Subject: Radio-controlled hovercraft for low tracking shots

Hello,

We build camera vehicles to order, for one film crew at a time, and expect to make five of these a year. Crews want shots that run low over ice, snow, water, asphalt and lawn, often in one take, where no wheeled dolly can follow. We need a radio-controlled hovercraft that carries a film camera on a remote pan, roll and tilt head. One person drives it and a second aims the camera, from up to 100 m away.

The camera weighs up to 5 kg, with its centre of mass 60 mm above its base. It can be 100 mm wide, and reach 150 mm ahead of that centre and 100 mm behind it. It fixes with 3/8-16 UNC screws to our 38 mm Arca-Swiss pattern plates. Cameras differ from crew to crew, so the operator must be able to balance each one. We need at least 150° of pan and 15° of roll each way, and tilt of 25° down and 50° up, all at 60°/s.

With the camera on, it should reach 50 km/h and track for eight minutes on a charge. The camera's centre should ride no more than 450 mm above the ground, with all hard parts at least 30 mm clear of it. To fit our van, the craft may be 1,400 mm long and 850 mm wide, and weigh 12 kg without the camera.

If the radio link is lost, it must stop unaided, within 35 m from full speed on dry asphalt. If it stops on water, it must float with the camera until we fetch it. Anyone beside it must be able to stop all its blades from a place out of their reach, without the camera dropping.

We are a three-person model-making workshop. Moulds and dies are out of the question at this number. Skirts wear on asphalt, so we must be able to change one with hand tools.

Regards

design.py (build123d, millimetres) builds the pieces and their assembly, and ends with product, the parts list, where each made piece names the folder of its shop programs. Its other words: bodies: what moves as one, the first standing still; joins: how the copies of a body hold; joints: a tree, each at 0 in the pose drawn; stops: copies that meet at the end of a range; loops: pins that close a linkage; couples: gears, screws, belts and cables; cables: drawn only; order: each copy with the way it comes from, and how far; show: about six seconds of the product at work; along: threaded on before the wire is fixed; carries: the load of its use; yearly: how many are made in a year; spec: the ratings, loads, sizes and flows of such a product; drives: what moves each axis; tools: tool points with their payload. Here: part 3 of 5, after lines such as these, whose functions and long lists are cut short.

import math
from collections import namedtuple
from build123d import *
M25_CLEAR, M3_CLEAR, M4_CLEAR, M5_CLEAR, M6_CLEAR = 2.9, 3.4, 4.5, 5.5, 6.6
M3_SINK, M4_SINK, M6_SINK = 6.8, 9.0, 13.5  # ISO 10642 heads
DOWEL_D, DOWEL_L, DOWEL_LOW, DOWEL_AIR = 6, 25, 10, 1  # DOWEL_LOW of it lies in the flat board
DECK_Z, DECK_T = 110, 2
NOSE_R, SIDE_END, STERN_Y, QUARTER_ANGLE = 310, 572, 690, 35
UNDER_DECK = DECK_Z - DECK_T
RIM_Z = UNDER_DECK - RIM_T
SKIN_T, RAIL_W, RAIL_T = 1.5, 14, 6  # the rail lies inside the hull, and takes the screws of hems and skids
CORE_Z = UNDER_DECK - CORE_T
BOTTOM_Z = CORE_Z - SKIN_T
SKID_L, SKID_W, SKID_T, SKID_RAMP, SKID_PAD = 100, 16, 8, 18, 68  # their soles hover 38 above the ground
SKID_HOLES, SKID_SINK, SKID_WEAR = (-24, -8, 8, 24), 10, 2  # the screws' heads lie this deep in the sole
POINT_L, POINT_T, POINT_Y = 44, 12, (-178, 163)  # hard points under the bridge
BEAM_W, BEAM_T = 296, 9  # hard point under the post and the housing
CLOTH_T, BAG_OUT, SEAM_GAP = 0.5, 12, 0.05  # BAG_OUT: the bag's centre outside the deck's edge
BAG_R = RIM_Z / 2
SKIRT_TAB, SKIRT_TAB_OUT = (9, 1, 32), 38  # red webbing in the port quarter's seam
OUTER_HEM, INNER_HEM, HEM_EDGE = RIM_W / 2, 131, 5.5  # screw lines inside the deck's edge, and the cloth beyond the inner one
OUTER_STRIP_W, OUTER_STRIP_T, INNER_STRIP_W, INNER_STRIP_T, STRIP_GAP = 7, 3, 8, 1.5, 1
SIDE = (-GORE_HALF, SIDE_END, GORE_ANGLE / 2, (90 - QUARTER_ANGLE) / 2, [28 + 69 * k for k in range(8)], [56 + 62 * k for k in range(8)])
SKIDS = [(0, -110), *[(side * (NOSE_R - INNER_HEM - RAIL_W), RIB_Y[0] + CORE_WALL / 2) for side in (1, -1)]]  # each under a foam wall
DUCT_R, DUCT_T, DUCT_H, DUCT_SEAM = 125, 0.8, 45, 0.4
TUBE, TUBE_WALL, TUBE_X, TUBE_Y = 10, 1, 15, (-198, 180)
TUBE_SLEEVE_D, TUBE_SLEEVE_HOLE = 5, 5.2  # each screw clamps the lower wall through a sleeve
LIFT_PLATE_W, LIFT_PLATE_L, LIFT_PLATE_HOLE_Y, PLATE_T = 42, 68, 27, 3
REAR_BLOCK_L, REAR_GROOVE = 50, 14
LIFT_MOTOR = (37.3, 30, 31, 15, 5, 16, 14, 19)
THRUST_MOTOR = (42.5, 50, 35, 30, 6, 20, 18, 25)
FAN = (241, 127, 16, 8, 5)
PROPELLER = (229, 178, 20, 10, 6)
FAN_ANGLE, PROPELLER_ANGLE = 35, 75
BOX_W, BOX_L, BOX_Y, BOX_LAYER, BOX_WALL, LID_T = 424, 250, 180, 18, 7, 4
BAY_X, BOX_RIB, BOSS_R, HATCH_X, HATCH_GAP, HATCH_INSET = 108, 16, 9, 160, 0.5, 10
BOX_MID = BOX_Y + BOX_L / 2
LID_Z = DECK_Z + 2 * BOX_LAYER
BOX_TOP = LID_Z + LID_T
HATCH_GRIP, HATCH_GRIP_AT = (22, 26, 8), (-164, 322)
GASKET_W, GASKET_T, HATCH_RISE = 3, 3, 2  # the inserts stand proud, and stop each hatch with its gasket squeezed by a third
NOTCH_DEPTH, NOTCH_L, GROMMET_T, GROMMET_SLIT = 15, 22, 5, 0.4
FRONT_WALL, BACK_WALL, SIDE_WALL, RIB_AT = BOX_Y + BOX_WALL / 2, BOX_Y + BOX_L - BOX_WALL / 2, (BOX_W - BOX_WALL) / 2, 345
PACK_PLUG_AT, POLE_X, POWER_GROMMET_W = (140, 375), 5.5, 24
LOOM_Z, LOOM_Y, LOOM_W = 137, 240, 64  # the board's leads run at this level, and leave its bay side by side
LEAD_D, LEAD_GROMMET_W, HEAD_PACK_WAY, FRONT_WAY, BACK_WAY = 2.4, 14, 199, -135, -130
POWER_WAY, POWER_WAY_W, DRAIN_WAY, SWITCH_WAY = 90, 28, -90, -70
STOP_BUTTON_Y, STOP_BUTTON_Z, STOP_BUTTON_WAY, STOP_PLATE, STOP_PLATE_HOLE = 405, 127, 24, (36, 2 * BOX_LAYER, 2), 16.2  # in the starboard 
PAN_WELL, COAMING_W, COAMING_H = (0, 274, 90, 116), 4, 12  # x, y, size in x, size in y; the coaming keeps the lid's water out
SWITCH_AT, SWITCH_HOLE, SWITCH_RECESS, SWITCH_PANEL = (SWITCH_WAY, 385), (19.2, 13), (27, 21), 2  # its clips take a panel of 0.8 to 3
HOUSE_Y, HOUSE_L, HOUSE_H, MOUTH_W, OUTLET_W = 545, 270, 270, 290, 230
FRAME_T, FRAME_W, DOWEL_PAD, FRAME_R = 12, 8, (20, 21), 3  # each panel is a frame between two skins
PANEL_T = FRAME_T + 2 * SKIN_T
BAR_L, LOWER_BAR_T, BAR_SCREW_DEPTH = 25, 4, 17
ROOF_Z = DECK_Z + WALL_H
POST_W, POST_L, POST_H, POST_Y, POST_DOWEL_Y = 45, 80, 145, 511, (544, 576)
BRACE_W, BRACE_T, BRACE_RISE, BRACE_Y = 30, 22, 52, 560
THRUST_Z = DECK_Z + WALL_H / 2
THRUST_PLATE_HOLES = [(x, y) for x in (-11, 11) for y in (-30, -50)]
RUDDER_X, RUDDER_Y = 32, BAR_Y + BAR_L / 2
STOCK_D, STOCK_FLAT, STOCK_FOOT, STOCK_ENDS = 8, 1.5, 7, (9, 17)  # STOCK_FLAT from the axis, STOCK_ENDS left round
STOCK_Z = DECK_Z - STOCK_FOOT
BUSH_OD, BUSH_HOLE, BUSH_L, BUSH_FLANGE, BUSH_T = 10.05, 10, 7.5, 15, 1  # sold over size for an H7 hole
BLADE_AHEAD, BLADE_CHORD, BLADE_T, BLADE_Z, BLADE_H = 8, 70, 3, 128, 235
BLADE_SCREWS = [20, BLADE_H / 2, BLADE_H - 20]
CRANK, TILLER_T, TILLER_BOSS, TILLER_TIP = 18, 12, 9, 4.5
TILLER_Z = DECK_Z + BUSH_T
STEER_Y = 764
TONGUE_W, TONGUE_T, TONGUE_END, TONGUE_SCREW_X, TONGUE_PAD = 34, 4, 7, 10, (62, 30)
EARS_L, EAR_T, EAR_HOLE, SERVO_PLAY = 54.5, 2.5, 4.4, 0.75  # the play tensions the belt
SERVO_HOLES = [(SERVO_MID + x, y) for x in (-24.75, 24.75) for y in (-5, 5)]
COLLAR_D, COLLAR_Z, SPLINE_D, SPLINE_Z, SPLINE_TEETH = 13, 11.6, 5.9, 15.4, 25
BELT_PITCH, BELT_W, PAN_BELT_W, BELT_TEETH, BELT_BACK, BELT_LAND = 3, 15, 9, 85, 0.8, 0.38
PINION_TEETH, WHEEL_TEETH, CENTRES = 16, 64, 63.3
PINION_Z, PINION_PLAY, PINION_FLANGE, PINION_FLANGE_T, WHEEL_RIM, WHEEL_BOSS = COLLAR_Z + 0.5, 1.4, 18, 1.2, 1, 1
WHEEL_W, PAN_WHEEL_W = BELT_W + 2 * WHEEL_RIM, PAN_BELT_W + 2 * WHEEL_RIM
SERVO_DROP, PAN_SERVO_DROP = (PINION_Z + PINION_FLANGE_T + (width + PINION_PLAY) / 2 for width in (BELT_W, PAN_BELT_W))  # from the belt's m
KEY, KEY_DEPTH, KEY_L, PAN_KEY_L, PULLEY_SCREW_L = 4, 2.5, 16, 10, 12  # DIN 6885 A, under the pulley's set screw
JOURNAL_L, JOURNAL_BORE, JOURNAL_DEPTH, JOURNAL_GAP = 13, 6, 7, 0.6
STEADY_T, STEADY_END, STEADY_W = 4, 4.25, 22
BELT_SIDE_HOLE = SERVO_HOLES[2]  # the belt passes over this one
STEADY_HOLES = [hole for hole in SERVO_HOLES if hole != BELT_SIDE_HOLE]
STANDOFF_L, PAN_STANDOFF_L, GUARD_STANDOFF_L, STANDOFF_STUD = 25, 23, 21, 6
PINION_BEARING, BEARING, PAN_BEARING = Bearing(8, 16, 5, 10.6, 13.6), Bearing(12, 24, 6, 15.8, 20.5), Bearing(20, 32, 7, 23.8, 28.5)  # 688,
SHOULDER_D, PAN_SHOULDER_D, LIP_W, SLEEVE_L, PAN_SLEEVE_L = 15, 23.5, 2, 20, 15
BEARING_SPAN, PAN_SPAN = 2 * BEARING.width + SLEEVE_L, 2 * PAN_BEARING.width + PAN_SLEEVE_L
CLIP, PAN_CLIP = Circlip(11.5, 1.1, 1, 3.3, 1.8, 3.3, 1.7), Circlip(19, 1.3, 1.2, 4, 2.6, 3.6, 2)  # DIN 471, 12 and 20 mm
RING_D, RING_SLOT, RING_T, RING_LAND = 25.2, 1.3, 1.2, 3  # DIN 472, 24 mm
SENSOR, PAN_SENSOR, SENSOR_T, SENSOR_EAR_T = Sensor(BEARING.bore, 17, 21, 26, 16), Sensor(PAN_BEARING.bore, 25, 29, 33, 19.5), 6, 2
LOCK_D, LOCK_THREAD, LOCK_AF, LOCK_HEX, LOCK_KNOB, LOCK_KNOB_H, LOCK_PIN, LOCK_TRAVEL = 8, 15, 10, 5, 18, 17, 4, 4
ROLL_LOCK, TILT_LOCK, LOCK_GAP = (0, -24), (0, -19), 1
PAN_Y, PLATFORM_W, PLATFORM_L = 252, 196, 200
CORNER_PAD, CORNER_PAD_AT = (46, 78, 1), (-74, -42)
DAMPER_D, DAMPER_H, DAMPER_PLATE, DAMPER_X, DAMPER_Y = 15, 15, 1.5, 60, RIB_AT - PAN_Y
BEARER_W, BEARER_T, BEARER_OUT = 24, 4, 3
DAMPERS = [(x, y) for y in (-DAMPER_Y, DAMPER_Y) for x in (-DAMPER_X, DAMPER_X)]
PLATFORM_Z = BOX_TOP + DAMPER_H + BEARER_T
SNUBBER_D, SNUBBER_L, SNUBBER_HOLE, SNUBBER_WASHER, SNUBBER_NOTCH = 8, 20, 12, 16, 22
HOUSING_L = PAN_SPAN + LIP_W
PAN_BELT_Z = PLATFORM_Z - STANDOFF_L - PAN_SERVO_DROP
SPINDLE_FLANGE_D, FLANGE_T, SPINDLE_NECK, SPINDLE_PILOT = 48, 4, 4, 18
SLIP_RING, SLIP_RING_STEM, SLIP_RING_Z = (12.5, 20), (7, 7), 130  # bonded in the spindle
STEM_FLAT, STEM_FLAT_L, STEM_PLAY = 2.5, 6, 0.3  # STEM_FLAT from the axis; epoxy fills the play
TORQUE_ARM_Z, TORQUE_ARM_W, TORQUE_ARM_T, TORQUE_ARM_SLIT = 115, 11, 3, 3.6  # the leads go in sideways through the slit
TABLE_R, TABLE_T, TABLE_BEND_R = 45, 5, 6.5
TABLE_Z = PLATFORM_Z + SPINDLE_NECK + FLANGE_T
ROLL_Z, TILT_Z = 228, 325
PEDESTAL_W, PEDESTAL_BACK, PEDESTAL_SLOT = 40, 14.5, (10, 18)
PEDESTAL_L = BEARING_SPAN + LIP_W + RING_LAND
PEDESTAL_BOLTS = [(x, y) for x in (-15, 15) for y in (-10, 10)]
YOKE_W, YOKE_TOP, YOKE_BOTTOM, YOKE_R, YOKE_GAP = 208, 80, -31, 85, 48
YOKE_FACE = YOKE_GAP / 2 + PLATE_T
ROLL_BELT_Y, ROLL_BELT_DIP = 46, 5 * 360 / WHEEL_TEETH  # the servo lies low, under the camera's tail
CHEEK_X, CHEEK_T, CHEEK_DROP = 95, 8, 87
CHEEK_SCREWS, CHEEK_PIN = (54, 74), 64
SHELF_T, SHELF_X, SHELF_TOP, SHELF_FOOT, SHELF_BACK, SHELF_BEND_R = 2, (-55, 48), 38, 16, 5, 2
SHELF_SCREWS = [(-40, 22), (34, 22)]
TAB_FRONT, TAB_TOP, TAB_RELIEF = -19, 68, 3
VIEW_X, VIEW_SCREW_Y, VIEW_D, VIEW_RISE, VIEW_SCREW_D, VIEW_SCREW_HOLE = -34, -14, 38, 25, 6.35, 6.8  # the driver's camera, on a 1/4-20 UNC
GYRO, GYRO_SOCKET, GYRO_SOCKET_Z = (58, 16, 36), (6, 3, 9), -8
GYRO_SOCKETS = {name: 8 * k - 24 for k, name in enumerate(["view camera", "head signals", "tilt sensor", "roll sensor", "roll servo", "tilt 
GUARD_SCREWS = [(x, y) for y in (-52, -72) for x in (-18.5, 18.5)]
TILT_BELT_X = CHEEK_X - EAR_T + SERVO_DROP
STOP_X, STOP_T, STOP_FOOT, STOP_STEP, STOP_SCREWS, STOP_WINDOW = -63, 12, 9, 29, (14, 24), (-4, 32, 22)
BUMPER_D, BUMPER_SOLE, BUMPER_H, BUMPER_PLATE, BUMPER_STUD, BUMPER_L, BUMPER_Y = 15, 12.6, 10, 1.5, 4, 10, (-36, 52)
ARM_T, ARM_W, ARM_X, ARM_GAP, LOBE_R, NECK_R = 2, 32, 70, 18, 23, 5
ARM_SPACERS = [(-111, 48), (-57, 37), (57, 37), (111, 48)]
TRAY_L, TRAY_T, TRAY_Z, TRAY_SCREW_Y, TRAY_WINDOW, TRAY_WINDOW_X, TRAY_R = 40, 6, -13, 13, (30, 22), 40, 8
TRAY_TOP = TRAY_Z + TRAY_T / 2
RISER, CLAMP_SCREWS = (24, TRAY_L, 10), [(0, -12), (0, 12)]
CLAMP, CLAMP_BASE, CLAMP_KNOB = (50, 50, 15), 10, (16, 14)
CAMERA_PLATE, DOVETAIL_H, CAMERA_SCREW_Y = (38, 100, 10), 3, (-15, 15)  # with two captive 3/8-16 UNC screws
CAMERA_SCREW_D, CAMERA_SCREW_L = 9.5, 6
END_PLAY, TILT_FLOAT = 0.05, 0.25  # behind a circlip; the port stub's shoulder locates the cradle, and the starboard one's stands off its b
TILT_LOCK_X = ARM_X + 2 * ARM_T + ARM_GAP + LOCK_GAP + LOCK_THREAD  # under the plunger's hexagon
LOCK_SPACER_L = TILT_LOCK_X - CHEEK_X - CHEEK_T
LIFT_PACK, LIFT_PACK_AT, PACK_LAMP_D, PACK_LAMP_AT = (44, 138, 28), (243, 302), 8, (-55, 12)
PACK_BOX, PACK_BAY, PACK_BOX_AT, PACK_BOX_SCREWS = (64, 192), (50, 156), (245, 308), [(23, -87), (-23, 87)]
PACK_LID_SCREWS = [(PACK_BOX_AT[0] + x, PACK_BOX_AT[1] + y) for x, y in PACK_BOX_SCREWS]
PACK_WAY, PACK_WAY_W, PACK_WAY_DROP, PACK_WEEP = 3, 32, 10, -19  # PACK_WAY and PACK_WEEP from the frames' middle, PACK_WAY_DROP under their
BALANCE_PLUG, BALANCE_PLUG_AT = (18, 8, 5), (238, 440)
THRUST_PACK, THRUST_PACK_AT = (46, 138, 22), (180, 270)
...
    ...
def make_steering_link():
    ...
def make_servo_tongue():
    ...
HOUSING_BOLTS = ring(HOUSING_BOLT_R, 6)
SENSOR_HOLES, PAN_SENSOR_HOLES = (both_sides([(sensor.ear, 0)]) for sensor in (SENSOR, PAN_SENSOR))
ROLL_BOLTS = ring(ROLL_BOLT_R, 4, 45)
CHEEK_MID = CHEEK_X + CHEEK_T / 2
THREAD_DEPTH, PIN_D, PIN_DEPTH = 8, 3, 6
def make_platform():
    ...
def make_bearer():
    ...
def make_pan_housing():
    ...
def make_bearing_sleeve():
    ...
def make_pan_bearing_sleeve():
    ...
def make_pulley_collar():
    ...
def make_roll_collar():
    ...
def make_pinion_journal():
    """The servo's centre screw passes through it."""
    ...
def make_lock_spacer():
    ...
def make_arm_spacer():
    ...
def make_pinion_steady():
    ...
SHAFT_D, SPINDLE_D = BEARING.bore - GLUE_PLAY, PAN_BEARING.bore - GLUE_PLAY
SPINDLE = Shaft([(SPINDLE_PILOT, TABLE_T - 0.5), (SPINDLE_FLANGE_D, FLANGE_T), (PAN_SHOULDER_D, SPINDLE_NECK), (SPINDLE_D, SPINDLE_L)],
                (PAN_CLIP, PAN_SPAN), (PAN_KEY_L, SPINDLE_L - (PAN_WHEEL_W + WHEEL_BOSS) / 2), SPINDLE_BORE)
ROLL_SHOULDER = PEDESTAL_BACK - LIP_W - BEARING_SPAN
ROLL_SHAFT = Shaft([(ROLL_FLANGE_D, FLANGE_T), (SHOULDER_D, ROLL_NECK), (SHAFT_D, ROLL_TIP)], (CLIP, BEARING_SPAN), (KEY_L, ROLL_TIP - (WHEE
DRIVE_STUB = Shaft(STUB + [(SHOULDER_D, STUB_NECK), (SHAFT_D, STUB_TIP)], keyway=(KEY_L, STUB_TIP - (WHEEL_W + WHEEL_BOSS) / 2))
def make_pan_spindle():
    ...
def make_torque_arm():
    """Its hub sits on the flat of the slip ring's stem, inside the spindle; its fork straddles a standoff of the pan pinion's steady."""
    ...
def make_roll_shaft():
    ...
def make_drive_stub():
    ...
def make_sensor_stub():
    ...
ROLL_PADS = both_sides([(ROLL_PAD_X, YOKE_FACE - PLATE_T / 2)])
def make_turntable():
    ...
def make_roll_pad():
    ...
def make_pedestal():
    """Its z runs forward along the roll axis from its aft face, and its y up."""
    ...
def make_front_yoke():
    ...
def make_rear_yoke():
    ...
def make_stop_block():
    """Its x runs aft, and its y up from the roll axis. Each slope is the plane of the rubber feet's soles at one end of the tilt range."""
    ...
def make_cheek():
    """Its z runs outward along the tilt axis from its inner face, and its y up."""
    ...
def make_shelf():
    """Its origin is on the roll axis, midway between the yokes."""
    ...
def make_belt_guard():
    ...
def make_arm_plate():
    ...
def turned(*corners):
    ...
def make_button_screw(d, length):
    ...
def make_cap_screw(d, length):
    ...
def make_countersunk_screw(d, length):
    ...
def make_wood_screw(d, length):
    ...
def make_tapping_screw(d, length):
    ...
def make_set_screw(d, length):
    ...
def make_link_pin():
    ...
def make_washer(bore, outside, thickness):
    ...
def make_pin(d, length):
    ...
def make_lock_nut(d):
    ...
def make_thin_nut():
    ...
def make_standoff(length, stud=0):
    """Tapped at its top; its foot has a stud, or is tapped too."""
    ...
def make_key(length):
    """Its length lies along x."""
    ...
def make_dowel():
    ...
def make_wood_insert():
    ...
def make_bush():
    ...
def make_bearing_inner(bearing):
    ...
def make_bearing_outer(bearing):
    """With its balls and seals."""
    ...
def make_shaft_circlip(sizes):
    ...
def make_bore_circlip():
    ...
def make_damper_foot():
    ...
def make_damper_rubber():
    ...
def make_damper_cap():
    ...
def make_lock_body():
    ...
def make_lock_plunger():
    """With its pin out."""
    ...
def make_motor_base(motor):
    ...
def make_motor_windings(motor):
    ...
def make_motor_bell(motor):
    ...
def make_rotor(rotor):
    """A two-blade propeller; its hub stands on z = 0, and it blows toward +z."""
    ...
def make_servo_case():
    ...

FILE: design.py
def make_servo_output():
    with BuildPart() as output:
        with Locations((0, 0, SPLINE_Z)):
            Cylinder(SPLINE_D / 2, SPLINE_Z - COLLAR_Z + 3.9, align=BELOW)
            with PolarLocations(SPLINE_D / 2, SPLINE_TEETH):
                Box(0.6, 0.3, 3.3, align=BELOW, mode=Mode.SUBTRACT)
            blind_hole(3, 5)
    return output.part


HORN_TOP = TILLER_T + BUSH_T + EAR_T  # level with the tillers
SPLINE_CAP = SPLINE_Z + 2  # where the centre screw bears


def spline_socket():
    with Locations((0, 0, SPLINE_Z)):
        blind_hole(SPLINE_D, SPLINE_Z)
    Hole(3.2 / 2)


def make_servo_horn():
    with BuildPart() as horn:
        with BuildSketch(Plane.XY.offset(COLLAR_Z + 0.5)), Locations((0, CRANK / 2)):
            SlotCenterToCenter(CRANK, 7, rotation=90)
        extrude(amount=HORN_TOP - COLLAR_Z - 0.5)
        with Locations((0, 0, SPLINE_CAP)):
            Cylinder(4.5, SPLINE_CAP - COLLAR_Z - 0.5, align=BELOW)
        spline_socket()
        with Locations((0, CRANK)):
            Hole(3 / 2)
    return horn.part


def pitch_radius(teeth):
    return teeth * BELT_PITCH / (2 * math.pi)


def toothed_disc(teeth, start):
    r = pitch_radius(teeth) - BELT_LAND
    with BuildSketch() as disc:
        Circle(r)
        with PolarLocations(r, teeth, start):
            SlotOverall(2.6, 2.1, mode=Mode.SUBTRACT)
    return disc.sketch


def pinion_end(width):
    return PINION_Z + width + PINION_PLAY + 2 * PINION_FLANGE_T


def make_pinion(width):
    """Drawn where it sits on its servo."""
    with BuildPart() as pinion:
        extrude(Pos(0, 0, PINION_Z) * toothed_disc(PINION_TEETH, 0), pinion_end(width) - PINION_Z)
        with Locations((0, 0, PINION_Z), (0, 0, pinion_end(width) - PINION_FLANGE_T)):
            Cylinder(PINION_FLANGE / 2, PINION_FLANGE_T, align=ON_TOP)
        spline_socket()
        with Locations((0, 0, pinion_end(width))):
            blind_hole(JOURNAL_BORE, pinion_end(width) - SPLINE_CAP)
            blind_hole(PINION_BEARING.bore, JOURNAL_DEPTH)
    return pinion.part


def make_pulley(width, bore):
    """Its boss is on the -z side, and its keyway and set screw on the +x side."""
    hub, rim = bore / 2 + 4.5, 26.5
    with BuildPart() as pulley:
        extrude(toothed_disc(WHEEL_TEETH, 180 / WHEEL_TEETH), width / 2, both=True)
        for way in (-1, 1):  # a web between hub and rim
            with BuildSketch(Plane.XY.offset(way * width / 2)):
                Circle(rim)
                Circle(hub, mode=Mode.SUBTRACT)
            extrude(amount=-way * (width / 2 - 3.5), mode=Mode.SUBTRACT)
        with Locations((0, 0, -width / 2)):
            Cylinder(bore / 2 + 2.5, WHEEL_BOSS, align=BELOW)
        with PolarLocations((hub + rim) / 2, 6, 30):
            Hole((rim - hub) / 2 - 2)
        Hole(bore / 2)
        Box(bore / 2 + KEY - KEY_DEPTH + 0.3, KEY, 2 * width, align=(Align.MIN, Align.CENTER, Align.CENTER), mode=Mode.SUBTRACT)
        with Locations(facing((0, 0, 0), STARBOARD)):
            blind_hole(4, 2 * pitch_radius(WHEEL_TEETH))
    return pulley.part


def make_belt(width):
    """Round the pulley at the origin and the pinion at x = CENTRES."""
    big, small = pitch_radius(WHEEL_TEETH), pitch_radius(PINION_TEETH)
    lean = math.asin((big - small) / CENTRES)
    wrap, run = big * (math.pi / 2 + lean), CENTRES * math.cos(lean)

    def point(s, out):
        """s along the upper half from behind the pulley, and out from the pitch line."""
        if s < wrap:
            return (-(big + out) * math.cos(s / big), (big + out) * math.sin(s / big))
        if s < wrap + run:
            return ((big + out) * math.sin(lean) + (s - wrap) * math.cos(lean), (big + out) * math.cos(lean) - (s - wrap) * math.sin(lean))
        turn = math.pi / 2 - lean - (s - wrap - run) / small
        return (CENTRES + (small + out) * math.cos(turn), (small + out) * math.sin(turn))

    tooth = [(-1.0, 0), (-0.7, 0.8), (-0.3, 1.1), (0.3, 1.1), (0.7, 0.8), (1.0, 0)]
    teeth = [point((k + 0.5) * BELT_PITCH + s, 0.03 - BELT_LAND - depth) for k in range(BELT_TEETH) for s, depth in tooth if k + 0.5 + s / BELT_PITCH < BELT_TEETH / 2]
    a, b = point(wrap, BELT_BACK), point(wrap + run, BELT_BACK)
    with BuildPart() as belt:
        with BuildSketch():
            with BuildLine():
                Line(a, b)
                ThreePointArc(b, (CENTRES + small + BELT_BACK, 0), (b[0], -b[1]))
                Line((b[0], -b[1]), (a[0], -a[1]))
                ThreePointArc((a[0], -a[1]), (-big - BELT_BACK, 0), a)
            make_face()
            Polygon(*[(x, -y) for x, y in teeth], *teeth[::-1], align=None, mode=Mode.SUBTRACT)
        extrude(amount=width / 2, both=True)
    return belt.part


def make_sensor_case(sensor):
    with BuildPart() as case:
        with BuildSketch():
            SlotCenterToCenter(2 * sensor.ear, 7)
        extrude(amount=SENSOR_EAR_T)
        Cylinder(sensor.case / 2, SENSOR_T - 0.5, align=ON_TOP)
        Hole(sensor.rotor / 2 + 0.1)
        with Locations((0, 0, SENSOR_T / 2)):
            Cylinder(sensor.magnet / 2 + 0.1, 2.2, mode=Mode.SUBTRACT)
        with Locations(*both_sides([(sensor.ear, 0)])):
            Hole(M25_CLEAR / 2)
    return case.part


def make_sensor_rotor(sensor):
    with BuildPart() as rotor:
        with Locations((0, 0, SENSOR_T)):
            Cylinder(sensor.rotor / 2, SENSOR_T - 0.3, align=BELOW)
        with Locations((0, 0, SENSOR_T / 2)):
            Cylinder(sensor.magnet / 2, 2)
        Hole(sensor.bore / 2 + 0.01)
    return rotor.part


def make_slip_ring():
    (d, length), stem = SLIP_RING, SLIP_RING_STEM[0] / 2 + 0.05
    return turned((stem, 0), (d / 2, 0), (d / 2, length), (0, length), (0, length - 2), (stem + 1, length - 2), (stem + 1, 2), (stem, 2))


def make_slip_ring_rotor():
    (d, length), top = SLIP_RING_STEM, SLIP_RING[1] - 2.05
    with BuildPart() as rotor:
        add(turned((0, -length), (d / 2, -length), (d / 2, 2.05), (d / 2 + 1, 2.05), (d / 2 + 1, top), (0, top)))
        with Locations((STEM_FLAT, 0, -length)):
            Box(d, d, STEM_FLAT_L, align=(Align.MIN, Align.CENTER, Align.MIN), mode=Mode.SUBTRACT)
    return rotor.part


def dovetail():
    """The camera plate's section, with the Arca-Swiss dovetail at its foot."""
    width, _, height = CAMERA_PLATE
    half = [(width / 2, 0), (width / 2 - DOVETAIL_H, DOVETAIL_H), (width / 2 - DOVETAIL_H, CLAMP[2] - CLAMP_BASE + 0.5), (width / 2, CLAMP[2] - CLAMP_BASE + 0.5), (width / 2, height)]
    with BuildSketch(Plane.XZ) as section:
        Polygon(*half, *[(-x, z) for x, z in half[::-1]], align=None)
    return section.sketch


def make_camera_clamp():
    with BuildPart() as clamp:
        with BuildSketch():
            RectangleRounded(*CLAMP[:2], 3)
        extrude(amount=CLAMP[2])
        extrude(Pos(0, 0, CLAMP_BASE) * dovetail(), CLAMP[1], both=True, mode=Mode.SUBTRACT)
        with Locations(facing((CLAMP[0] / 2, 0, CLAMP[2] / 2), PORT)):
            add(turned((0, 0), (4, 0), (4, 4), (CLAMP_KNOB[0] / 2, 4), (CLAMP_KNOB[0] / 2, 4 + CLAMP_KNOB[1]), (0, 4 + CLAMP_KNOB[1])))
        with Locations(*[(x, y, CLAMP_BASE) for x, y in CLAMP_SCREWS]):
            CounterSinkHole(M6_CLEAR / 2, M6_SINK / 2, counter_sink_angle=90)
    return clamp.part


def make_camera_plate():
    with BuildPart() as plate:
        extrude(dovetail(), CAMERA_PLATE[1] / 2, both=True)
        with BuildSketch():  # the screws' heads lie in this
            SlotOverall(CAMERA_PLATE[1] - 16, 20, rotation=90)
        extrude(amount=CAMERA_PLATE[2] / 2, mode=Mode.SUBTRACT)
        with Locations(*[(0, y, 1) for y in CAMERA_SCREW_Y]):
            Cylinder(9, CAMERA_PLATE[2] / 2, align=ON_TOP)
            Cylinder(CAMERA_SCREW_D / 2, CAMERA_PLATE[2] + CAMERA_SCREW_L - 1, align=ON_TOP)
    return plate.part


def make_case(size, radius):
    """A pack, controller, receiver or plug, standing on z = 0."""
    with BuildPart() as case:
        Box(*size, align=ON_TOP)
        fillet(case.edges(), radius)
    return case.part


def make_plug(size):
    """The half that a hand pulls out; its key lies on the +x side."""
    width, length, height = size
    with BuildPart() as plug:
        with BuildSketch(Plane.XZ.offset(-length / 2)), Locations((0, height / 2)):
            RectangleRounded(width - 2, height - 2, 0.3 * height)
        extrude(amount=length * 3 / 4)
        with Locations((width / 2 - 1, length / 8, height - 1)):
            Box(0.4 * height, length * 3 / 4, 0.4 * height, align=(Align.MAX, Align.CENTER, Align.MAX))
    return plug.part


def make_socket(size):
    width, length, height = size
    with BuildPart() as socket_half:
        with Locations((0, -length / 4, 0)):
            add(make_case((width, length / 2, height), 1.5))
        add(make_plug(size), mode=Mode.SUBTRACT)
    return socket_half.part


def make_lead_clip():
    with BuildPart() as clip:
        Box(*LEAD_CLIP[:2], 1, align=ON_TOP)
        Box(6, LEAD_CLIP[1] / 2, LEAD_CLIP[2], align=ON_TOP)
        with Locations(facing((0, 0, 2), AFT)):
            Hole(1.4)
        with Locations((0, 0, 2)):  # the lead snaps in through this slit
            Box(1.6, LEAD_CLIP[1], LEAD_CLIP[2], align=ON_TOP, mode=Mode.SUBTRACT)
    return clip.part


def make_lift_controller():
    with BuildPart() as controller:
        add(make_case(LIFT_ESC, 2))
        with Locations((0, -LIFT_ESC[1] / 2, LIFT_ESC[2] * 0.42)), GridLocations(5, 1, 4, 1):  # cooling ribs
            Box(2, 3, LIFT_ESC[2] * 0.6, mode=Mode.SUBTRACT)
    return controller.part


def make_head_controller():
    with BuildPart() as controller:
        add(make_case(GYRO, 1.5))
        with Locations(*[(x, GYRO[1] / 2, GYRO[2] / 2 + GYRO_SOCKET_Z) for x in GYRO_SOCKETS.values()]):  # keyed sockets, with their plugs
            Box(*GYRO_SOCKET, align=(Align.CENTER, Align.MIN, Align.CENTER))
    return controller.part


def make_video_sender():
    with BuildPart() as sender:
        add(make_case(SENDER, 1.5))
        with Locations(facing((-SENDER[0] / 2, -6, 6), STARBOARD)):  # SMA socket
            Cylinder(3, 4, align=ON_TOP)
    return sender.part


def make_aerial():
    """An elbow on the socket at the origin, and its whip."""
    with BuildPart() as aerial:
        with Locations(facing((0, 0, 0), STARBOARD)):
            Cylinder(4.5, 12, align=ON_TOP)
        with Locations(Pos(-7, 0, 0) * Rot(Y=-AERIAL_LEAN)):
            Cone(3.5, 2.2, AERIAL_L, align=ON_TOP)
    return aerial.part


def make_view_camera():
    """Stands on its foot's thread, and looks along -y."""
    r = VIEW_D / 2
    with BuildPart() as camera:
        with Locations((0, -4, 0)):
            Box(18, 22, VIEW_RISE, align=ON_TOP)
        with Locations(facing((0, 0, VIEW_RISE), FORE)):
            add(turned((0, 0), (11, 0), (r, 12), (r, 36), (r - 2, 36), (r - 3, 32), (8, 32), (5, 33.5), (0, 34)))
        with Locations(facing((0, 0, 0), DOWN)):
            blind_hole(VIEW_SCREW_D, 8)
    return camera.part


def make_switch():
    with BuildPart() as switch:
        Box(19, 12.7, 11, align=BELOW)
        Box(21, 15, 2, align=ON_TOP)
        with BuildSketch(Plane.XZ):
            Polygon((-8.3, 2), (8.3, 2), (8.3, 5), (0, 3.2), (-8.3, 3), align=None)
        extrude(amount=5, both=True)
        with Locations((0, 0, -11)), GridLocations(7, 1, 2, 1):
            Box(0.8, 4.8, 6, align=BELOW)
    return switch.part


def make_stop_button_body():
    """Its collar stands on the panel's face."""
    return turned((0, -9.5), (8, -9.5), (8, 0), (10, 0), (10, 4), (9, 5), (6.7, 5), (6.7, 0), (0, 0))


def make_stop_button_head():
    with BuildPart() as head:
        add(turned((0, 4.2), (6.6, 4.2), (6.6, 13), (15, 13), (15, 27), (0, 27)))
        fillet(head.edges().group_by(Axis.Z)[-1], 7)
    return head.part


def make_stop_button_nut():
    with BuildPart() as nut:
        with Locations((0, 0, -STOP_PLATE[2])):
            Cylinder(10, 4, align=BELOW)
            with PolarLocations(10, 12):
                blind_hole(2, 4)
        Hole(8)
    return nut.part

def make_stop_button_contacts():
    with BuildPart() as contacts:
        with Locations((0, 0, -9.5)):
            Box(20, 20, 6, align=BELOW)
            Box(17.6, 17.8, 18.5, align=BELOW)
        with Locations((0, 0, -28)), GridLocations(8.8, 13.3, 2, 2):  # solder tabs
            Box(2.8, 0.5, 6, align=BELOW)
    return contacts.part


def make_pack_strap():
    """Round a pack that lies along y on z = 0."""
    width, _, height = THRUST_PACK
    with BuildPart() as strap:
        with BuildSketch(Plane.XZ):
            for grow, mode in ((STRAP_T, Mode.ADD), (0, Mode.SUBTRACT)):
                with Locations((0, height)):
                    Ellipse(STRAP_LOOP[0] / 2 + grow, STRAP_LOOP[1] + grow, mode=mode)
            for grow, mode in ((STRAP_T, Mode.ADD), (0, Mode.SUBTRACT)):
                with Locations((0, height / 2)):
                    RectangleRounded(width + 2 * grow, height + 2 * grow, 3 + grow, mode=mode)
        extrude(amount=STRAP_W / 2, both=True)
    return strap.part


def make_skirt_tab():
    """Its foot is sewn to the bag."""
    width, thickness, length = SKIRT_TAB
    with BuildPart() as tab:
        Box(thickness, width, length, align=ON_TOP)
        Box(width, width, thickness, align=ON_TOP)
    return tab.part


def make_pack_lamp():
    r = PACK_LAMP_D / 2
    return turned((0, 0), (r, 0), (r, 1), (0.8 * r, 2.4), (0.4 * r, 3.3), (0, 3.5))


# ======== Places

HEAD = Pos(0, PAN_Y, 0)
ROLL = HEAD * facing((0, 0, ROLL_Z), FORE, PORT)  # z forward, y up
SIDES = [HEAD * facing((0, 0, TILT_Z), (side, 0, 0), (0, side, 0)) for side in (1, -1)]  # z outward, y up
LIFT = facing((0, 0, DECK_Z - PLATE_T), DOWN, PORT)
THRUST = facing((0, POST_Y + POST_L + PLATE_T, THRUST_Z), AFT, PORT)
THRUST_PLATE = facing((0, POST_Y + POST_L + PLATE_T, THRUST_Z), FORE, PORT)
STEER_SERVO = Pos(0, STEER_Y, DECK_Z - EAR_T)
RUDDERS = [Pos(side * RUDDER_X, RUDDER_Y) for side in (1, -1)]
LINK_Y, LINK_Z = RUDDER_Y - CRANK, TILLER_Z + TILLER_T
POINTS = [Pos(0, y, UNDER_DECK - POINT_T) * Rot(Z=turn) for y, turn in zip(POINT_Y, (180, 0))]
DAMPER_PLACES = [HEAD * Pos(x, y, BOX_TOP) for x, y in DAMPERS]
PACK_PLACES = [Pos(*at, DECK_Z) for at in (LIFT_PACK_AT, *both_sides([THRUST_PACK_AT]), HEAD_PACK_AT)]
BOARD = Pos(*BOARD_AT, BOARD_Z)
SHELF = HEAD * Pos(0, 0, ROLL_Z)
VIEW = SHELF * Pos(VIEW_X, VIEW_SCREW_Y, SHELF_TOP)
GYRO_PLACE = SHELF * Pos(SHELF_X[1] - SHELF_T - GYRO[0] / 2 - SHELF_BEND_R, TAB_FRONT - TAB_RELIEF - 1, SHELF_TOP)
LIFT_ESC_PLACE = Pos(LIFT_ESC_X, BOX_Y - REAR_BLOCK_L - LIFT_ESC[1] / 2, LIFT_ESC_Z)
THRUST_ESC_PLACE = Pos(-(POST_W + THRUST_ESC[0]) / 2, THRUST_ESC_Y, THRUST_ESC_Z)
ARMING_PLUG_PLACE, BALANCE_PLUG_PLACE = Pos(*ARMING_PLUG_AT, DECK_Z), Pos(*BALANCE_PLUG_AT, DECK_Z)
FUSE_PLACES, RECEIVER_PLACES = ([Pos(x, y, DECK_Z) for x, y in points] for points in (FUSES_AT, RECEIVERS_AT))
PHASE_PLUG_PLACE = Pos(TUBE_X + (TUBE + PHASE_PLUG[0]) / 2, PHASE_PLUG_Y, DECK_Z + TUBE - PHASE_PLUG[2] / 2)
MAIN_SWITCH_PLACE = Pos(POWER_WAY, MAIN_SWITCH_Y, DECK_Z)
STOP_BUTTON = facing((-BOX_W / 2 - STOP_PLATE[2], STOP_BUTTON_Y, STOP_BUTTON_Z), STARBOARD, AFT)
HATCH_GRIP_PLACE = Pos(*HATCH_GRIP_AT, BOX_TOP + HATCH_RISE)
LEAD_GROMMETS = [facing((x, y, DECK_Z + BOX_LAYER), *axes) for x, y, axes in ((BAY_X, HEAD_PACK_WAY, (PORT, AFT)), (-BAY_X, STOP_BUTTON_Y, (PORT, AFT)),
                                                                              (FRONT_WAY, FRONT_WALL, (FORE, PORT)), (BACK_WAY, BACK_WALL, (FORE, PORT)))]
SKIRT_TAB_TURN = math.degrees(math.asin((SKIRT_TAB_OUT - BAG_OUT) / BAG_R))
SKIRT_TAB_PLACE = SIDE_PLACE * Pos(BAG_OUT, SIDE_END + SKIRT_TAB_OUT * math.tan(math.radians(SIDE[3])) - SKIRT_TAB[0] / 2, BAG_R) * Rot(Y=SKIRT_TAB_TURN) * Pos(0, 0, BAG_R)
PACK_PLUG_PLACES = [Pos(side * PACK_PLUG_AT[0], PACK_PLUG_AT[1], DECK_Z) * Rot(Z=-90 * side) for side in (1, -1)]
SMALL_PLUG_PLACE = Pos(HEAD_PACK_AT[0], SMALL_PLUG_Y, DECK_Z)
SWITCH_PLACE = Pos(*SWITCH_AT, LID_Z + SWITCH_PANEL)
SENDER_PLACE = Pos(*SENDER_AT, DECK_Z)

# Pan, roll and tilt in turn. A belt's place has its x toward the pinion and its z along the servo's output.
BELTS = [HEAD * facing((0, 0, PAN_BELT_Z), DOWN, AFT), HEAD * facing((0, ROLL_BELT_Y, ROLL_Z), FORE, STARBOARD) * Rot(Z=ROLL_BELT_DIP), HEAD * facing((TILT_BELT_X, 0, TILT_Z), PORT, DOWN)]
PINIONS = [belt * Pos(CENTRES, 0, -drop) for belt, drop in zip(BELTS, (PAN_SERVO_DROP, SERVO_DROP, SERVO_DROP))]
SERVOS = [pinion * Rot(Z=turn) for pinion, turn in zip(PINIONS, (-90, 180 - ROLL_BELT_DIP, 0))]
PINION_ENDS = [pinion * Pos(0, 0, pinion_end(width)) for pinion, width in zip(PINIONS, (PAN_BELT_W, BELT_W, BELT_W))]
STEADIES = [SERVOS[0] * Pos(0, 0, EAR_T + PAN_STANDOFF_L), SERVOS[1] * Pos(0, 0, EAR_T + TABLE_T + STANDOFF_L)]
GUARD = SIDES[0] * Pos(0, 0, CHEEK_X + CHEEK_T + GUARD_STANDOFF_L)
# A shaft's place has its z toward the tip and its x toward the key.
PAN_SHAFT = HEAD * facing((0, 0, PLATFORM_Z), DOWN, PORT)
ROLL_SHAFT_PLACE = HEAD * facing((0, ROLL_SHOULDER, ROLL_Z), AFT, PORT)
STUBS = [SIDES[0] * Pos(0, 0, CHEEK_X), SIDES[1] * Pos(0, 0, CHEEK_X - TILT_FLOAT)]
PULLEYS = [PAN_SHAFT * Pos(0, 0, PLATFORM_Z - PAN_BELT_Z), HEAD * facing((0, ROLL_BELT_Y, ROLL_Z), AFT, PORT), SIDES[0] * Pos(0, 0, TILT_BELT_X)]
KEYS = [place * facing((sizes.steps[-1][0] / 2 - KEY_DEPTH, 0, sizes.keyway[1]), PORT, UP) for place, sizes in ((PAN_SHAFT, SPINDLE), (ROLL_SHAFT_PLACE, ROLL_SHAFT), (STUBS[0], DRIVE_STUB))]
PULLEY_SCREWS = [pulley * facing((d / 2 - KEY_DEPTH + KEY + PULLEY_SCREW_L, 0, 0), PORT) for pulley, d in zip(PULLEYS, (SPINDLE_D, SHAFT_D, SHAFT_D))]
PAN_BEARINGS = [PAN_SHAFT * Pos(0, 0, z) for z in (0, PAN_BEARING.width + PAN_SLEEVE_L)]
BEARINGS = [ROLL_SHAFT_PLACE * Pos(0, 0, z) for z in (0, BEARING.width + SLEEVE_L)] + [side * Pos(0, 0, CHEEK_X) for side in SIDES]
PINION_BEARINGS = [end * Pos(0, 0, JOURNAL_GAP) for end in PINION_ENDS]
SENSORS = [PAN_SHAFT * Pos(0, 0, HOUSING_L), ROLL_SHAFT_PLACE * Pos(0, 0, BEARING_SPAN + LIP_W), SIDES[1] * Pos(0, 0, CHEEK_X + CHEEK_T)]
PEDESTAL = ROLL * Pos(0, 0, -PEDESTAL_BACK)
YOKES = [ROLL, ROLL * Rot(Y=180)]  # z outward from the front and the rear yoke
LOCKS = [ROLL * Pos(*ROLL_LOCK, YOKE_GAP / 2 + LOCK_THREAD), SIDES[1] * Pos(*TILT_LOCK, TILT_LOCK_X)]
TRAY = HEAD * Pos(0, 0, TILT_Z + TRAY_TOP)
CLAMP_PLACE = TRAY * Pos(0, 0, RISER[2])
BUMPERS = [TRAY * Pos(STOP_X, y, -TRAY_T) for y in BUMPER_Y]
ARM_FACES = [side * place for side in SIDES for place in (Pos(0, 0, ARM_X) * Rot(Y=180), Pos(0, 0, ARM_X + 2 * ARM_T + ARM_GAP))]  # z away from the pair
# Plain screws hold the pan and roll servos at one ear hole, and the tilt and rudder servos at all four.
EAR_PLACES = [SERVOS[0] * Pos(*BELT_SIDE_HOLE, EAR_T), SERVOS[1] * Pos(BELT_SIDE_HOLE) * OVER] + [servo * Pos(hole) * OVER for servo in (SERVOS[2], STEER_SERVO) for hole in SERVO_HOLES]
TAB_PLACES = [SERVOS[1] * Pos(hole) * OVER for hole in STEADY_HOLES]
STEADY_PLACES = [steady * Pos(*hole, STEADY_T) for steady in STEADIES for hole in STEADY_HOLES] + [GUARD * Pos(*hole, STEADY_T) for hole in GUARD_SCREWS]
WASHER_T, M4_WASHER_T, M5_WASHER_T, M6_WASHER_T = 0.5, 1.6, 1, 1.6
SLEEVE_Z = DECK_Z + TUBE_WALL
DOWEL_PLACES = ([Pos(x, y, DECK_Z - DOWEL_LOW) for x, y in BLOCK_DOWELS + POST_DOWELS + MOUTH_DOWELS + MIDDLE_DOWELS]
                + [facing((x, y, ROOF_Z + DOWEL_LOW), DOWN) for x, y in MOUTH_DOWELS + MIDDLE_DOWELS + BAR_DOWELS]
                + [facing((side * (POST_W / 2 - DOWEL_LOW), BRACE_Y, DECK_Z + BRACE_RISE), (side, 0, 0)) for side in (1, -1)])


def each(places, piece):
    return [place * piece for place in places]


def at(points, z, turn=Location(), place=Location()):
    return [place * Pos(x, y, z) * turn for x, y in points]


if __name__ == "__main__":
    button_m3x8, button_m3x10 = make_button_screw(3, 8), make_button_screw(3, 10)
    servo_case, servo_output = make_servo_case(), make_servo_output()
    assembly = Compound(children=[
        Pos(0, 0, UNDER_DECK) * make_deck(),  # Deck-1
        Pos(0, 0, RIM_Z) * make_rim(),  # Rim-1
        Pos(0, 0, UNDER_DECK) * Rot(Y=180) * make_bow_core(),  # Bow core-1
        Pos(0, 0, UNDER_DECK) * Rot(Y=180) * make_main_core(),  # Main core-1
        *each(POINTS, make_hard_point()),  # Hard point
        Pos(0, 0, UNDER_DECK - BEAM_T) * make_stern_beam(),  # Stern beam-1
        Pos(0, 0, BOTTOM_Z) * make_bottom(),  # Bottom-1
        Pos(0, 0, CORE_Z) * make_rail(),  # Rail-1
        *each(at(SKIDS, BOTTOM_Z, OVER), make_skid()),  # Skid
        *each(at(SKID_SCREWS, BOTTOM_Z - SKID_T + SKID_WEAR, OVER), make_wood_screw(3, 12)),  # Skid screw
        *each(GORE_PLACES, make_bow_gore()),  # Bow gore
        *each([place * Plane.XZ.location for place in GORE_PLACES], make_bow_web()),  # Bow web
        SIDE_PLACE * make_port_side_panel(),  # Port side panel-1
        STARBOARD_SIDE_PLACE * make_starboard_side_panel(),  # Starboard side panel-1
        QUARTER_PLACE * make_port_quarter_panel(),  # Port quarter panel-1
        STARBOARD_QUARTER_PLACE * make_starboard_quarter_panel(),  # Starboard quarter panel-1
        STERN_PLACE * make_stern_panel(),  # Stern panel-1
        CROSS_TRUNK_PLACE * make_cross_trunk(),  # Cross trunk-1
        Pos(0, 0, 0) * make_keel_trunk(),  # Keel trunk-1
        SKIRT_TAB_PLACE * make_skirt_tab(),  # Skirt tab-1
        *each([Pos(0, 0, RIM_Z - CLOTH_T) * p for p in (Pos(0, 0, -OUTER_STRIP_T), Rot(Y=180))], make_outer_strip()),  # Outer strip
        *each([Pos(0, 0, BOTTOM_Z - CLOTH_T) * p for p in (Pos(0, 0, -INNER_STRIP_T), Rot(Y=180))], make_inner_strip()),  # Inner strip
        Pos(0, 0, BOTTOM_Z - CLOTH_T - INNER_STRIP_T) * make_bow_strip(),  # Bow strip-1
        *each(at(hem_holes(OUTER_HEM), DECK_Z - 0.04), make_countersunk_screw(3, 22)),  # Outer hem screw
        *each(at(BOTTOM_SCREWS, BOTTOM_Z - CLOTH_T - INNER_STRIP_T, OVER), make_tapping_screw(2.9, 9.5)),  # Inner hem screw
        Pos(0, 0, DECK_Z - DUCT_H) * Rot(Z=-90) * make_duct(),  # Duct-1
        *each(at(both_sides([(TUBE_X, 0)]), DECK_Z + TUBE / 2), make_bridge_tube()),  # Bridge tube
        *each(at(LIFT_PLATE_HOLES + TUBE_SCREWS, SLEEVE_Z), make_washer(3.2, TUBE_SLEEVE_D, TUBE)),  # Tube sleeve
        *each(at(TUBE_SCREWS, SLEEVE_Z + TUBE), make_tapping_screw(2.9, 22)),  # Bridge screw
        Pos(0, 0, DECK_Z - PLATE_T) * make_lift_plate(),  # Lift plate-1
        *each(at(LIFT_PLATE_HOLES, SLEEVE_Z + TUBE), make_button_screw(3, 14)),  # Lift plate screw
        *each(at(LIFT_MOTOR_HOLES, DECK_Z), make_button_screw(3, 6)),  # Lift motor screw
        LIFT * make_motor_base(LIFT_MOTOR),  # Lift motor base-1
        LIFT * make_motor_windings(LIFT_MOTOR),  # Lift motor windings-1
        LIFT * make_motor_bell(LIFT_MOTOR),  # Lift motor bell-1
        LIFT * Pos(0, 0, LIFT_MOTOR[1]) * Rot(Z=-FAN_ANGLE) * make_rotor(FAN),  # Lift rotor-1
        LIFT * Pos(0, 0, LIFT_MOTOR[1] + FAN[3]) * make_washer(5.3, 10, M5_WASHER_T),  # Rotor washer-1
        LIFT * Pos(0, 0, LIFT_MOTOR[1] + FAN[3] + M5_WASHER_T) * make_lock_nut(5),  # Rotor nut-1
        Pos(0, 0, DECK_Z) * make_front_block(),  # Front block-1
        Pos(0, 0, DECK_Z) * make_rear_block(),  # Rear block-1
        *each([place * Pos(0, 0, DOWEL_L / 2) for place in DOWEL_PLACES], make_dowel()),  # Dowel
        Pos(0, 0, DECK_Z + BOX_LAYER) * Rot(Y=180) * make_lower_box_frame(),  # Lower box frame-1
        Pos(0, 0, LID_Z) * Rot(Y=180) * make_upper_box_frame(),  # Upper box frame-1
        *each([facing((x, y, DECK_Z), PORT, AFT) for x, y in both_sides([(BAY_X, PACK_PLUG_AT[1])])] + [facing((POWER_WAY, BACK_WALL, DECK_Z), FORE, PORT)], make_power_grommet()),  # Power grommet
        facing((POWER_WAY, FRONT_WALL, DECK_Z), FORE, PORT) * make_lift_grommet(),  # Lift grommet-1
        *each(LEAD_GROMMETS, make_lead_grommet()),  # Lead grommet
        facing((-BAY_X, LOOM_Y, DECK_Z + BOX_LAYER), PORT, AFT) * make_loom_grommet(),  # Loom grommet-1
        Pos(0, 0, LID_Z) * make_lid(),  # Lid-1
        Pos(*PAN_WELL[:2], BOX_TOP) * make_coaming(),  # Coaming-1
        *each([Pos(0, 0, LID_Z), Pos(0, 0, LID_Z + GASKET_T) * Rot(Y=180)], make_hatch_gasket()),  # Hatch gasket
        *each([Pos(side * HATCH_X, BOX_MID, LID_Z + HATCH_RISE) * Rot(Z=90 - 90 * side) for side in (1, -1)], make_hatch()),  # Hatch
        HATCH_GRIP_PLACE * make_case(HATCH_GRIP, 1.5),  # Hatch grip-1
        Pos(*PACK_BOX_AT, DECK_Z + BOX_LAYER) * Rot(Y=180) * make_lower_pack_frame(),  # Lower pack frame-1
        Pos(*PACK_BOX_AT, DECK_Z + BOX_LAYER) * make_upper_pack_frame(),  # Upper pack frame-1
        facing((PACK_BOX_AT[0] + PACK_WAY, PACK_BOX_AT[1] + (PACK_BAY[1] + GROMMET_T) / 2, LID_Z), AFT, PORT) * make_pack_grommet(),  # Pack grommet-1
        Pos(*PACK_BOX_AT, LID_Z) * make_pack_gasket(),  # Pack gasket-1
        Pos(*PACK_BOX_AT, LID_Z + HATCH_RISE) * make_pack_lid(),  # Pack lid-1
        *each(DAMPER_PLACES + at(HATCH_SCREWS, LID_Z + HATCH_RISE) + at(SNUBBERS, BOX_TOP) + at(PACK_LID_SCREWS, LID_Z + HATCH_RISE), make_wood_insert()),  # Insert
        *each(at(HATCH_SCREWS + PACK_LID_SCREWS, BOX_TOP + HATCH_RISE - 0.02), make_countersunk_screw(4, 12)),  # Hatch screw
        *each([wall * Pos(0, 0, -FRAME_T / 2) for wall in WALL_PLACES], make_wall_frame()),  # Wall frame
        *each([wall * Pos(0, 0, z) for wall in WALL_PLACES for z in (FRAME_T / 2, -PANEL_T / 2)], make_wall_skin()),  # Wall skin
        Pos(0, 0, ROOF_Z) * make_roof_lining(),  # Roof lining-1
        Pos(0, 0, ROOF_Z + SKIN_T) * make_roof_frame(),  # Roof frame-1
        Pos(0, 0, ROOF_Z + SKIN_T + FRAME_T) * make_roof_skin(),  # Roof skin-1
        Pos(0, 0, DECK_Z + HOUSE_H) * Rot(Y=180) * make_upper_rudder_bar(),  # Upper rudder bar-1
        Pos(0, 0, DECK_Z - LOWER_BAR_T) * make_lower_rudder_bar(),  # Lower rudder bar-1
        *each(at(BAR_DOWELS, DECK_Z - LOWER_BAR_T, OVER), make_tapping_screw(2.9, 19)),  # Bar screw
        Pos(0, 0, DECK_Z) * make_motor_post(),  # Motor post-1
        *each([facing((side * (POST_W + BRACE_RISE) / 2, BRACE_Y, DECK_Z + BRACE_RISE / 2), (0, side, 0), (side, 0, -1)) for side in (1, -1)], make_brace()),  # Brace
        THRUST_PLATE * make_thrust_plate(),  # Thrust plate-1
        *each(at(THRUST_PLATE_HOLES, 0, OVER, THRUST_PLATE), make_tapping_screw(2.9, 19)),  # Thrust plate screw
        *each(at(THRUST_MOTOR_HOLES, PLATE_T - 0.04, place=THRUST_PLATE), make_countersunk_screw(3, 6)),  # Thrust motor screw
        THRUST * make_motor_base(THRUST_MOTOR),  # Thrust motor base-1
        THRUST * make_motor_windings(THRUST_MOTOR),  # Thrust motor windings-1
        THRUST * make_motor_bell(THRUST_MOTOR),  # Thrust motor bell-1
        THRUST * Pos(0, 0, THRUST_MOTOR[1]) * Rot(Z=-PROPELLER_ANGLE) * make_rotor(PROPELLER),  # Propeller-1
        THRUST * Pos(0, 0, THRUST_MOTOR[1] + PROPELLER[3]) * make_washer(6.4, 12, M6_WASHER_T),  # Propeller washer-1
        THRUST * Pos(0, 0, THRUST_MOTOR[1] + PROPELLER[3] + M6_WASHER_T) * make_lock_nut(6),  # Propeller nut-1
        *each([rudder * place for place in (Pos(0, 0, DECK_Z), Pos(0, 0, ROOF_Z) * OVER) for rudder in RUDDERS], make_bush()),  # Rudder bush
        *each([rudder * facing((0, 0, STOCK_Z), PORT, UP) for rudder in RUDDERS], make_rudder_stock()),  # Rudder stock
        *each([rudder * facing((STOCK_FLAT, 0, BLADE_Z), PORT, AFT) for rudder in RUDDERS], make_rudder_blade()),  # Rudder blade
        *each([rudder * facing((STOCK_FLAT + BLADE_T, 0, BLADE_Z + s), PORT) for rudder in RUDDERS for s in BLADE_SCREWS], button_m3x8),  # Blade screw
        *each([rudder * Pos(0, 0, TILLER_Z) for rudder in RUDDERS], make_tiller()),  # Tiller
        *each([rudder * facing((STOCK_FLAT + 8, 0, TILLER_Z + TILLER_T / 2), PORT) for rudder in RUDDERS], make_set_screw(4, 8)),  # Tiller screw
        Pos(0, LINK_Y, LINK_Z + 0.1) * make_steering_link(),  # Steering link-1
        *each(at([*both_sides([(RUDDER_X, LINK_Y)]), (0, STEER_Y + CRANK)], LINK_Z), make_link_pin()),  # Link pin
        Pos(0, 0, DECK_Z) * make_servo_tongue(),  # Servo tongue-1
        *each(at(TONGUE_SCREWS[0], DECK_Z + TONGUE_T), make_tapping_screw(2.9, 19)),  # Tongue front screw
        *each(at(TONGUE_SCREWS[1], DECK_Z + TONGUE_T), button_m3x8),  # Tongue rear screw
        STEER_SERVO * servo_case,  # Rudder servo-1
        STEER_SERVO * servo_output,  # Rudder servo output-1
        STEER_SERVO * make_servo_horn(),  # Servo horn-1
        *each(DAMPER_PLACES, make_damper_foot()),  # Damper foot
        *each(DAMPER_PLACES, make_damper_rubber()),  # Damper rubber
        *each(DAMPER_PLACES, make_damper_cap()),  # Damper cap
        *each([HEAD * Rot(Z=turn) * Pos(0, DAMPER_Y, PLATFORM_Z - BEARER_T) for turn in (180, 0)], make_bearer()),  # Bearer
        HEAD * Pos(0, 0, PLATFORM_Z) * make_platform(),  # Platform-1
        HEAD * Pos(*CORNER_PAD_AT, PLATFORM_Z + PLATE_T) * make_case(CORNER_PAD, 0.3),  # Corner pad-1
        *each(at(DAMPERS, PLATFORM_Z + PLATE_T, place=HEAD), make_button_screw(4, 10)),  # Platform screw
        *each(at(SNUBBERS, BOX_TOP), make_washer(4.3, SNUBBER_D, SNUBBER_L)),  # Snubber spacer
        *each(at(SNUBBERS, BOX_TOP + SNUBBER_L), make_washer(4.3, SNUBBER_WASHER, M4_WASHER_T)),  # Snubber washer
        *each(at(SNUBBERS, BOX_TOP + SNUBBER_L + M4_WASHER_T), make_button_screw(4, 30)),  # Snubber screw
        HEAD * Pos(0, 0, PLATFORM_Z - HOUSING_L) * make_pan_housing(),  # Pan housing-1
        *each(at(HOUSING_BOLTS, PLATFORM_Z + PLATE_T - 0.04, place=HEAD), make_countersunk_screw(3, 8)),  # Housing screw
        *each(PAN_BEARINGS, make_bearing_outer(PAN_BEARING)),  # Pan bearing outer
        *each(PAN_BEARINGS, make_bearing_inner(PAN_BEARING)),  # Pan bearing inner
        *each(BEARINGS, make_bearing_outer(BEARING)),  # Bearing outer
        *each(BEARINGS, make_bearing_inner(BEARING)),  # Bearing inner
        PAN_SHAFT * Pos(0, 0, PAN_BEARING.width) * make_pan_bearing_sleeve(),  # Pan bearing sleeve-1
        ROLL_SHAFT_PLACE * Pos(0, 0, BEARING.width) * make_bearing_sleeve(),  # Bearing sleeve-1
        PAN_SHAFT * Pos(0, 0, PAN_SPAN + END_PLAY) * make_shaft_circlip(PAN_CLIP),  # Pan shaft circlip-1
        ROLL_SHAFT_PLACE * Pos(0, 0, BEARING_SPAN + END_PLAY) * make_shaft_circlip(CLIP),  # Shaft circlip-1
        PEDESTAL * Pos(0, 0, PEDESTAL_L - RING_LAND + END_PLAY) * make_bore_circlip(),  # Bore circlip-1
        PAN_SHAFT * make_pan_spindle(),  # Pan spindle-1
        HEAD * Pos(0, 0, SLIP_RING_Z) * make_slip_ring(),  # Slip ring-1
        HEAD * Pos(0, 0, SLIP_RING_Z) * make_slip_ring_rotor(),  # Slip ring rotor-1
        HEAD * Pos(0, 0, TORQUE_ARM_Z) * make_torque_arm(),  # Torque arm-1
        HEAD * Pos(0, 0, TABLE_Z) * make_turntable(),  # Turntable-1
        *each(at(ROLL_PADS, TABLE_Z + TABLE_T, place=HEAD), make_roll_pad()),  # Roll pad
        PEDESTAL * make_pedestal(),  # Pedestal-1
        *each(at(PEDESTAL_BOLTS, -SPINDLE_NECK - 0.02, place=PAN_SHAFT), make_countersunk_screw(4, 16)),  # Pedestal screw
        ROLL_SHAFT_PLACE * make_roll_shaft(),  # Roll shaft-1

        *each(at(ROLL_BOLTS, YOKE_FACE + FLANGE_T, place=ROLL), button_m3x8),  # Roll shaft screw
        YOKES[0] * Pos(0, 0, YOKE_GAP / 2) * make_front_yoke(),  # Front yoke-1
        YOKES[1] * Pos(0, 0, YOKE_GAP / 2) * make_rear_yoke(),  # Rear yoke-1
        *each([side * Pos(0, 0, CHEEK_X) for side in SIDES], make_cheek()),  # Cheek
        *each([place for yoke_place in YOKES for place in at(both_sides([(CHEEK_MID, h) for h in CHEEK_SCREWS]), YOKE_FACE, place=yoke_place)], button_m3x10),  # Cheek screw
        *each([place for yoke_place in YOKES for place in at(both_sides([(CHEEK_MID, CHEEK_PIN)]), YOKE_FACE - 8, place=yoke_place)], make_pin(PIN_D, 8)),  # Cheek pin
        facing((STOP_X - STOP_T / 2, PAN_Y, ROLL_Z), PORT, AFT) * make_stop_block(),  # Stop block-1
        *each([place for yoke_place, x in zip(YOKES, (STOP_X, -STOP_X)) for place in at([(x, h) for h in STOP_SCREWS], YOKE_FACE, place=yoke_place)], button_m3x8),  # Stop screw
        *each(LOCKS, make_lock_body()),  # Lock body
        *each([lock * Pos(0, 0, LOCK_TRAVEL) for lock in LOCKS], make_lock_plunger()),  # Lock plunger
        ROLL * Pos(*ROLL_LOCK, YOKE_FACE) * make_thin_nut(),  # Lock nut-1
        LOCKS[1] * Pos(0, 0, -LOCK_SPACER_L) * make_lock_spacer(),  # Lock spacer-1
        SHELF * make_shelf(),  # Shelf-1
        *each(at(SHELF_SCREWS, YOKE_FACE + SHELF_T, place=ROLL), make_button_screw(3, 5)),  # Shelf screw
        VIEW * make_view_camera(),  # View camera-1
        VIEW * Pos(0, 0, -SHELF_T) * OVER * make_button_screw(VIEW_SCREW_D, 7.9),  # View camera screw-1
        GYRO_PLACE * make_head_controller(),  # Head controller-1
        *each(SERVOS, servo_case),  # Head servo
        *each(SERVOS, servo_output),  # Head servo output
        PINIONS[0] * make_pinion(PAN_BELT_W),  # Pan pinion-1
        *each(PINIONS[1:], make_pinion(BELT_W)),  # Pinion
        *each([end * Pos(0, 0, -JOURNAL_DEPTH) for end in PINION_ENDS], make_pinion_journal()),  # Pinion journal
        *each(PINION_BEARINGS, make_bearing_outer(PINION_BEARING)),  # Pinion bearing outer
        *each(PINION_BEARINGS, make_bearing_inner(PINION_BEARING)),  # Pinion bearing inner
        *each([servo * Pos(0, 0, SPLINE_CAP) for servo in (*SERVOS, STEER_SERVO)], make_cap_screw(3, 6)),  # Spline screw
        *each(EAR_PLACES + TAB_PLACES + STEADY_PLACES, make_washer(3.2, 7, WASHER_T)),  # Servo washer
        *each([ear * Pos(0, 0, WASHER_T) for ear in EAR_PLACES], button_m3x8),  # Servo screw
        *each([ear * Pos(0, 0, WASHER_T) for ear in TAB_PLACES], make_button_screw(3, 14)),  # Tab screw
        *each(at(PAN_SERVO_HOLES, PLATFORM_Z, OVER, HEAD) + at(STEADY_HOLES, EAR_T + TABLE_T, place=SERVOS[1]), make_standoff(STANDOFF_L)),  # Servo standoff
        *each(at(PAN_SERVO_HOLES, PLATFORM_Z + PLATE_T, place=HEAD), button_m3x8),  # Standoff screw
        *each(at(STEADY_HOLES, EAR_T, place=SERVOS[0]), make_standoff(PAN_STANDOFF_L, STANDOFF_STUD)),  # Pan standoff
        *each(at(GUARD_SCREWS, CHEEK_X + CHEEK_T, place=SIDES[0]), make_standoff(GUARD_STANDOFF_L, STANDOFF_STUD)),  # Guard standoff
        *each(STEADIES, make_pinion_steady()),  # Pinion steady
        GUARD * make_belt_guard(),  # Belt guard-1
        *each([place * Pos(0, 0, WASHER_T) for place in STEADY_PLACES[:6]], button_m3x10),  # Steady screw
        *each([place * Pos(0, 0, WASHER_T) for place in STEADY_PLACES[6:]], button_m3x10),  # Guard screw
        KEYS[0] * make_key(PAN_KEY_L),  # Pan key-1
        *each(KEYS[1:], make_key(KEY_L)),  # Key
        PULLEYS[0] * make_pulley(PAN_WHEEL_W, PAN_BEARING.bore),  # Pan pulley-1
        *each(PULLEYS[1:], make_pulley(WHEEL_W, BEARING.bore)),  # Pulley
        *each(PULLEY_SCREWS, make_set_screw(4, PULLEY_SCREW_L)),  # Pulley screw
        BELTS[0] * make_belt(PAN_BELT_W),  # Pan belt-1
        *each(BELTS[1:], make_belt(BELT_W)),  # Belt
        YOKES[1] * Pos(0, 0, YOKE_FACE) * make_roll_collar(),  # Roll collar-1
        SIDES[0] * Pos(0, 0, CHEEK_X + BEARING.width) * make_pulley_collar(),  # Pulley collar-1
        SENSORS[0] * make_sensor_case(PAN_SENSOR),  # Pan angle sensor-1
        SENSORS[0] * make_sensor_rotor(PAN_SENSOR),  # Pan angle sensor rotor-1
        *each(SENSORS[1:], make_sensor_case(SENSOR)),  # Angle sensor
        *each(SENSORS[1:], make_sensor_rotor(SENSOR)),  # Angle sensor rotor
        *each([place for sensor, holes in zip(SENSORS, (PAN_SENSOR_HOLES, SENSOR_HOLES, SENSOR_HOLES)) for place in at(holes, SENSOR_EAR_T, place=sensor)], make_button_screw(2.5, 8)),  # Sensor screw
        STUBS[0] * make_drive_stub(),  # Drive stub-1
        STUBS[1] * make_sensor_stub(),  # Sensor stub-1
        *each([face * Pos(0, 0, -ARM_T) for face in ARM_FACES], make_arm_plate()),  # Arm plate
        *each([place for side in SIDES for place in at(ARM_SPACERS, ARM_X + ARM_T, place=side)], make_arm_spacer()),  # Arm spacer
        *each([place for face in ARM_FACES for place in at(ARM_SPACERS, 0, place=face)], make_washer(5.3, 15, M5_WASHER_T)),  # Arm washer
        *each([place for face in ARM_FACES for place in at(ARM_SPACERS, M5_WASHER_T, place=face)], make_button_screw(5, 10)),  # Arm screw
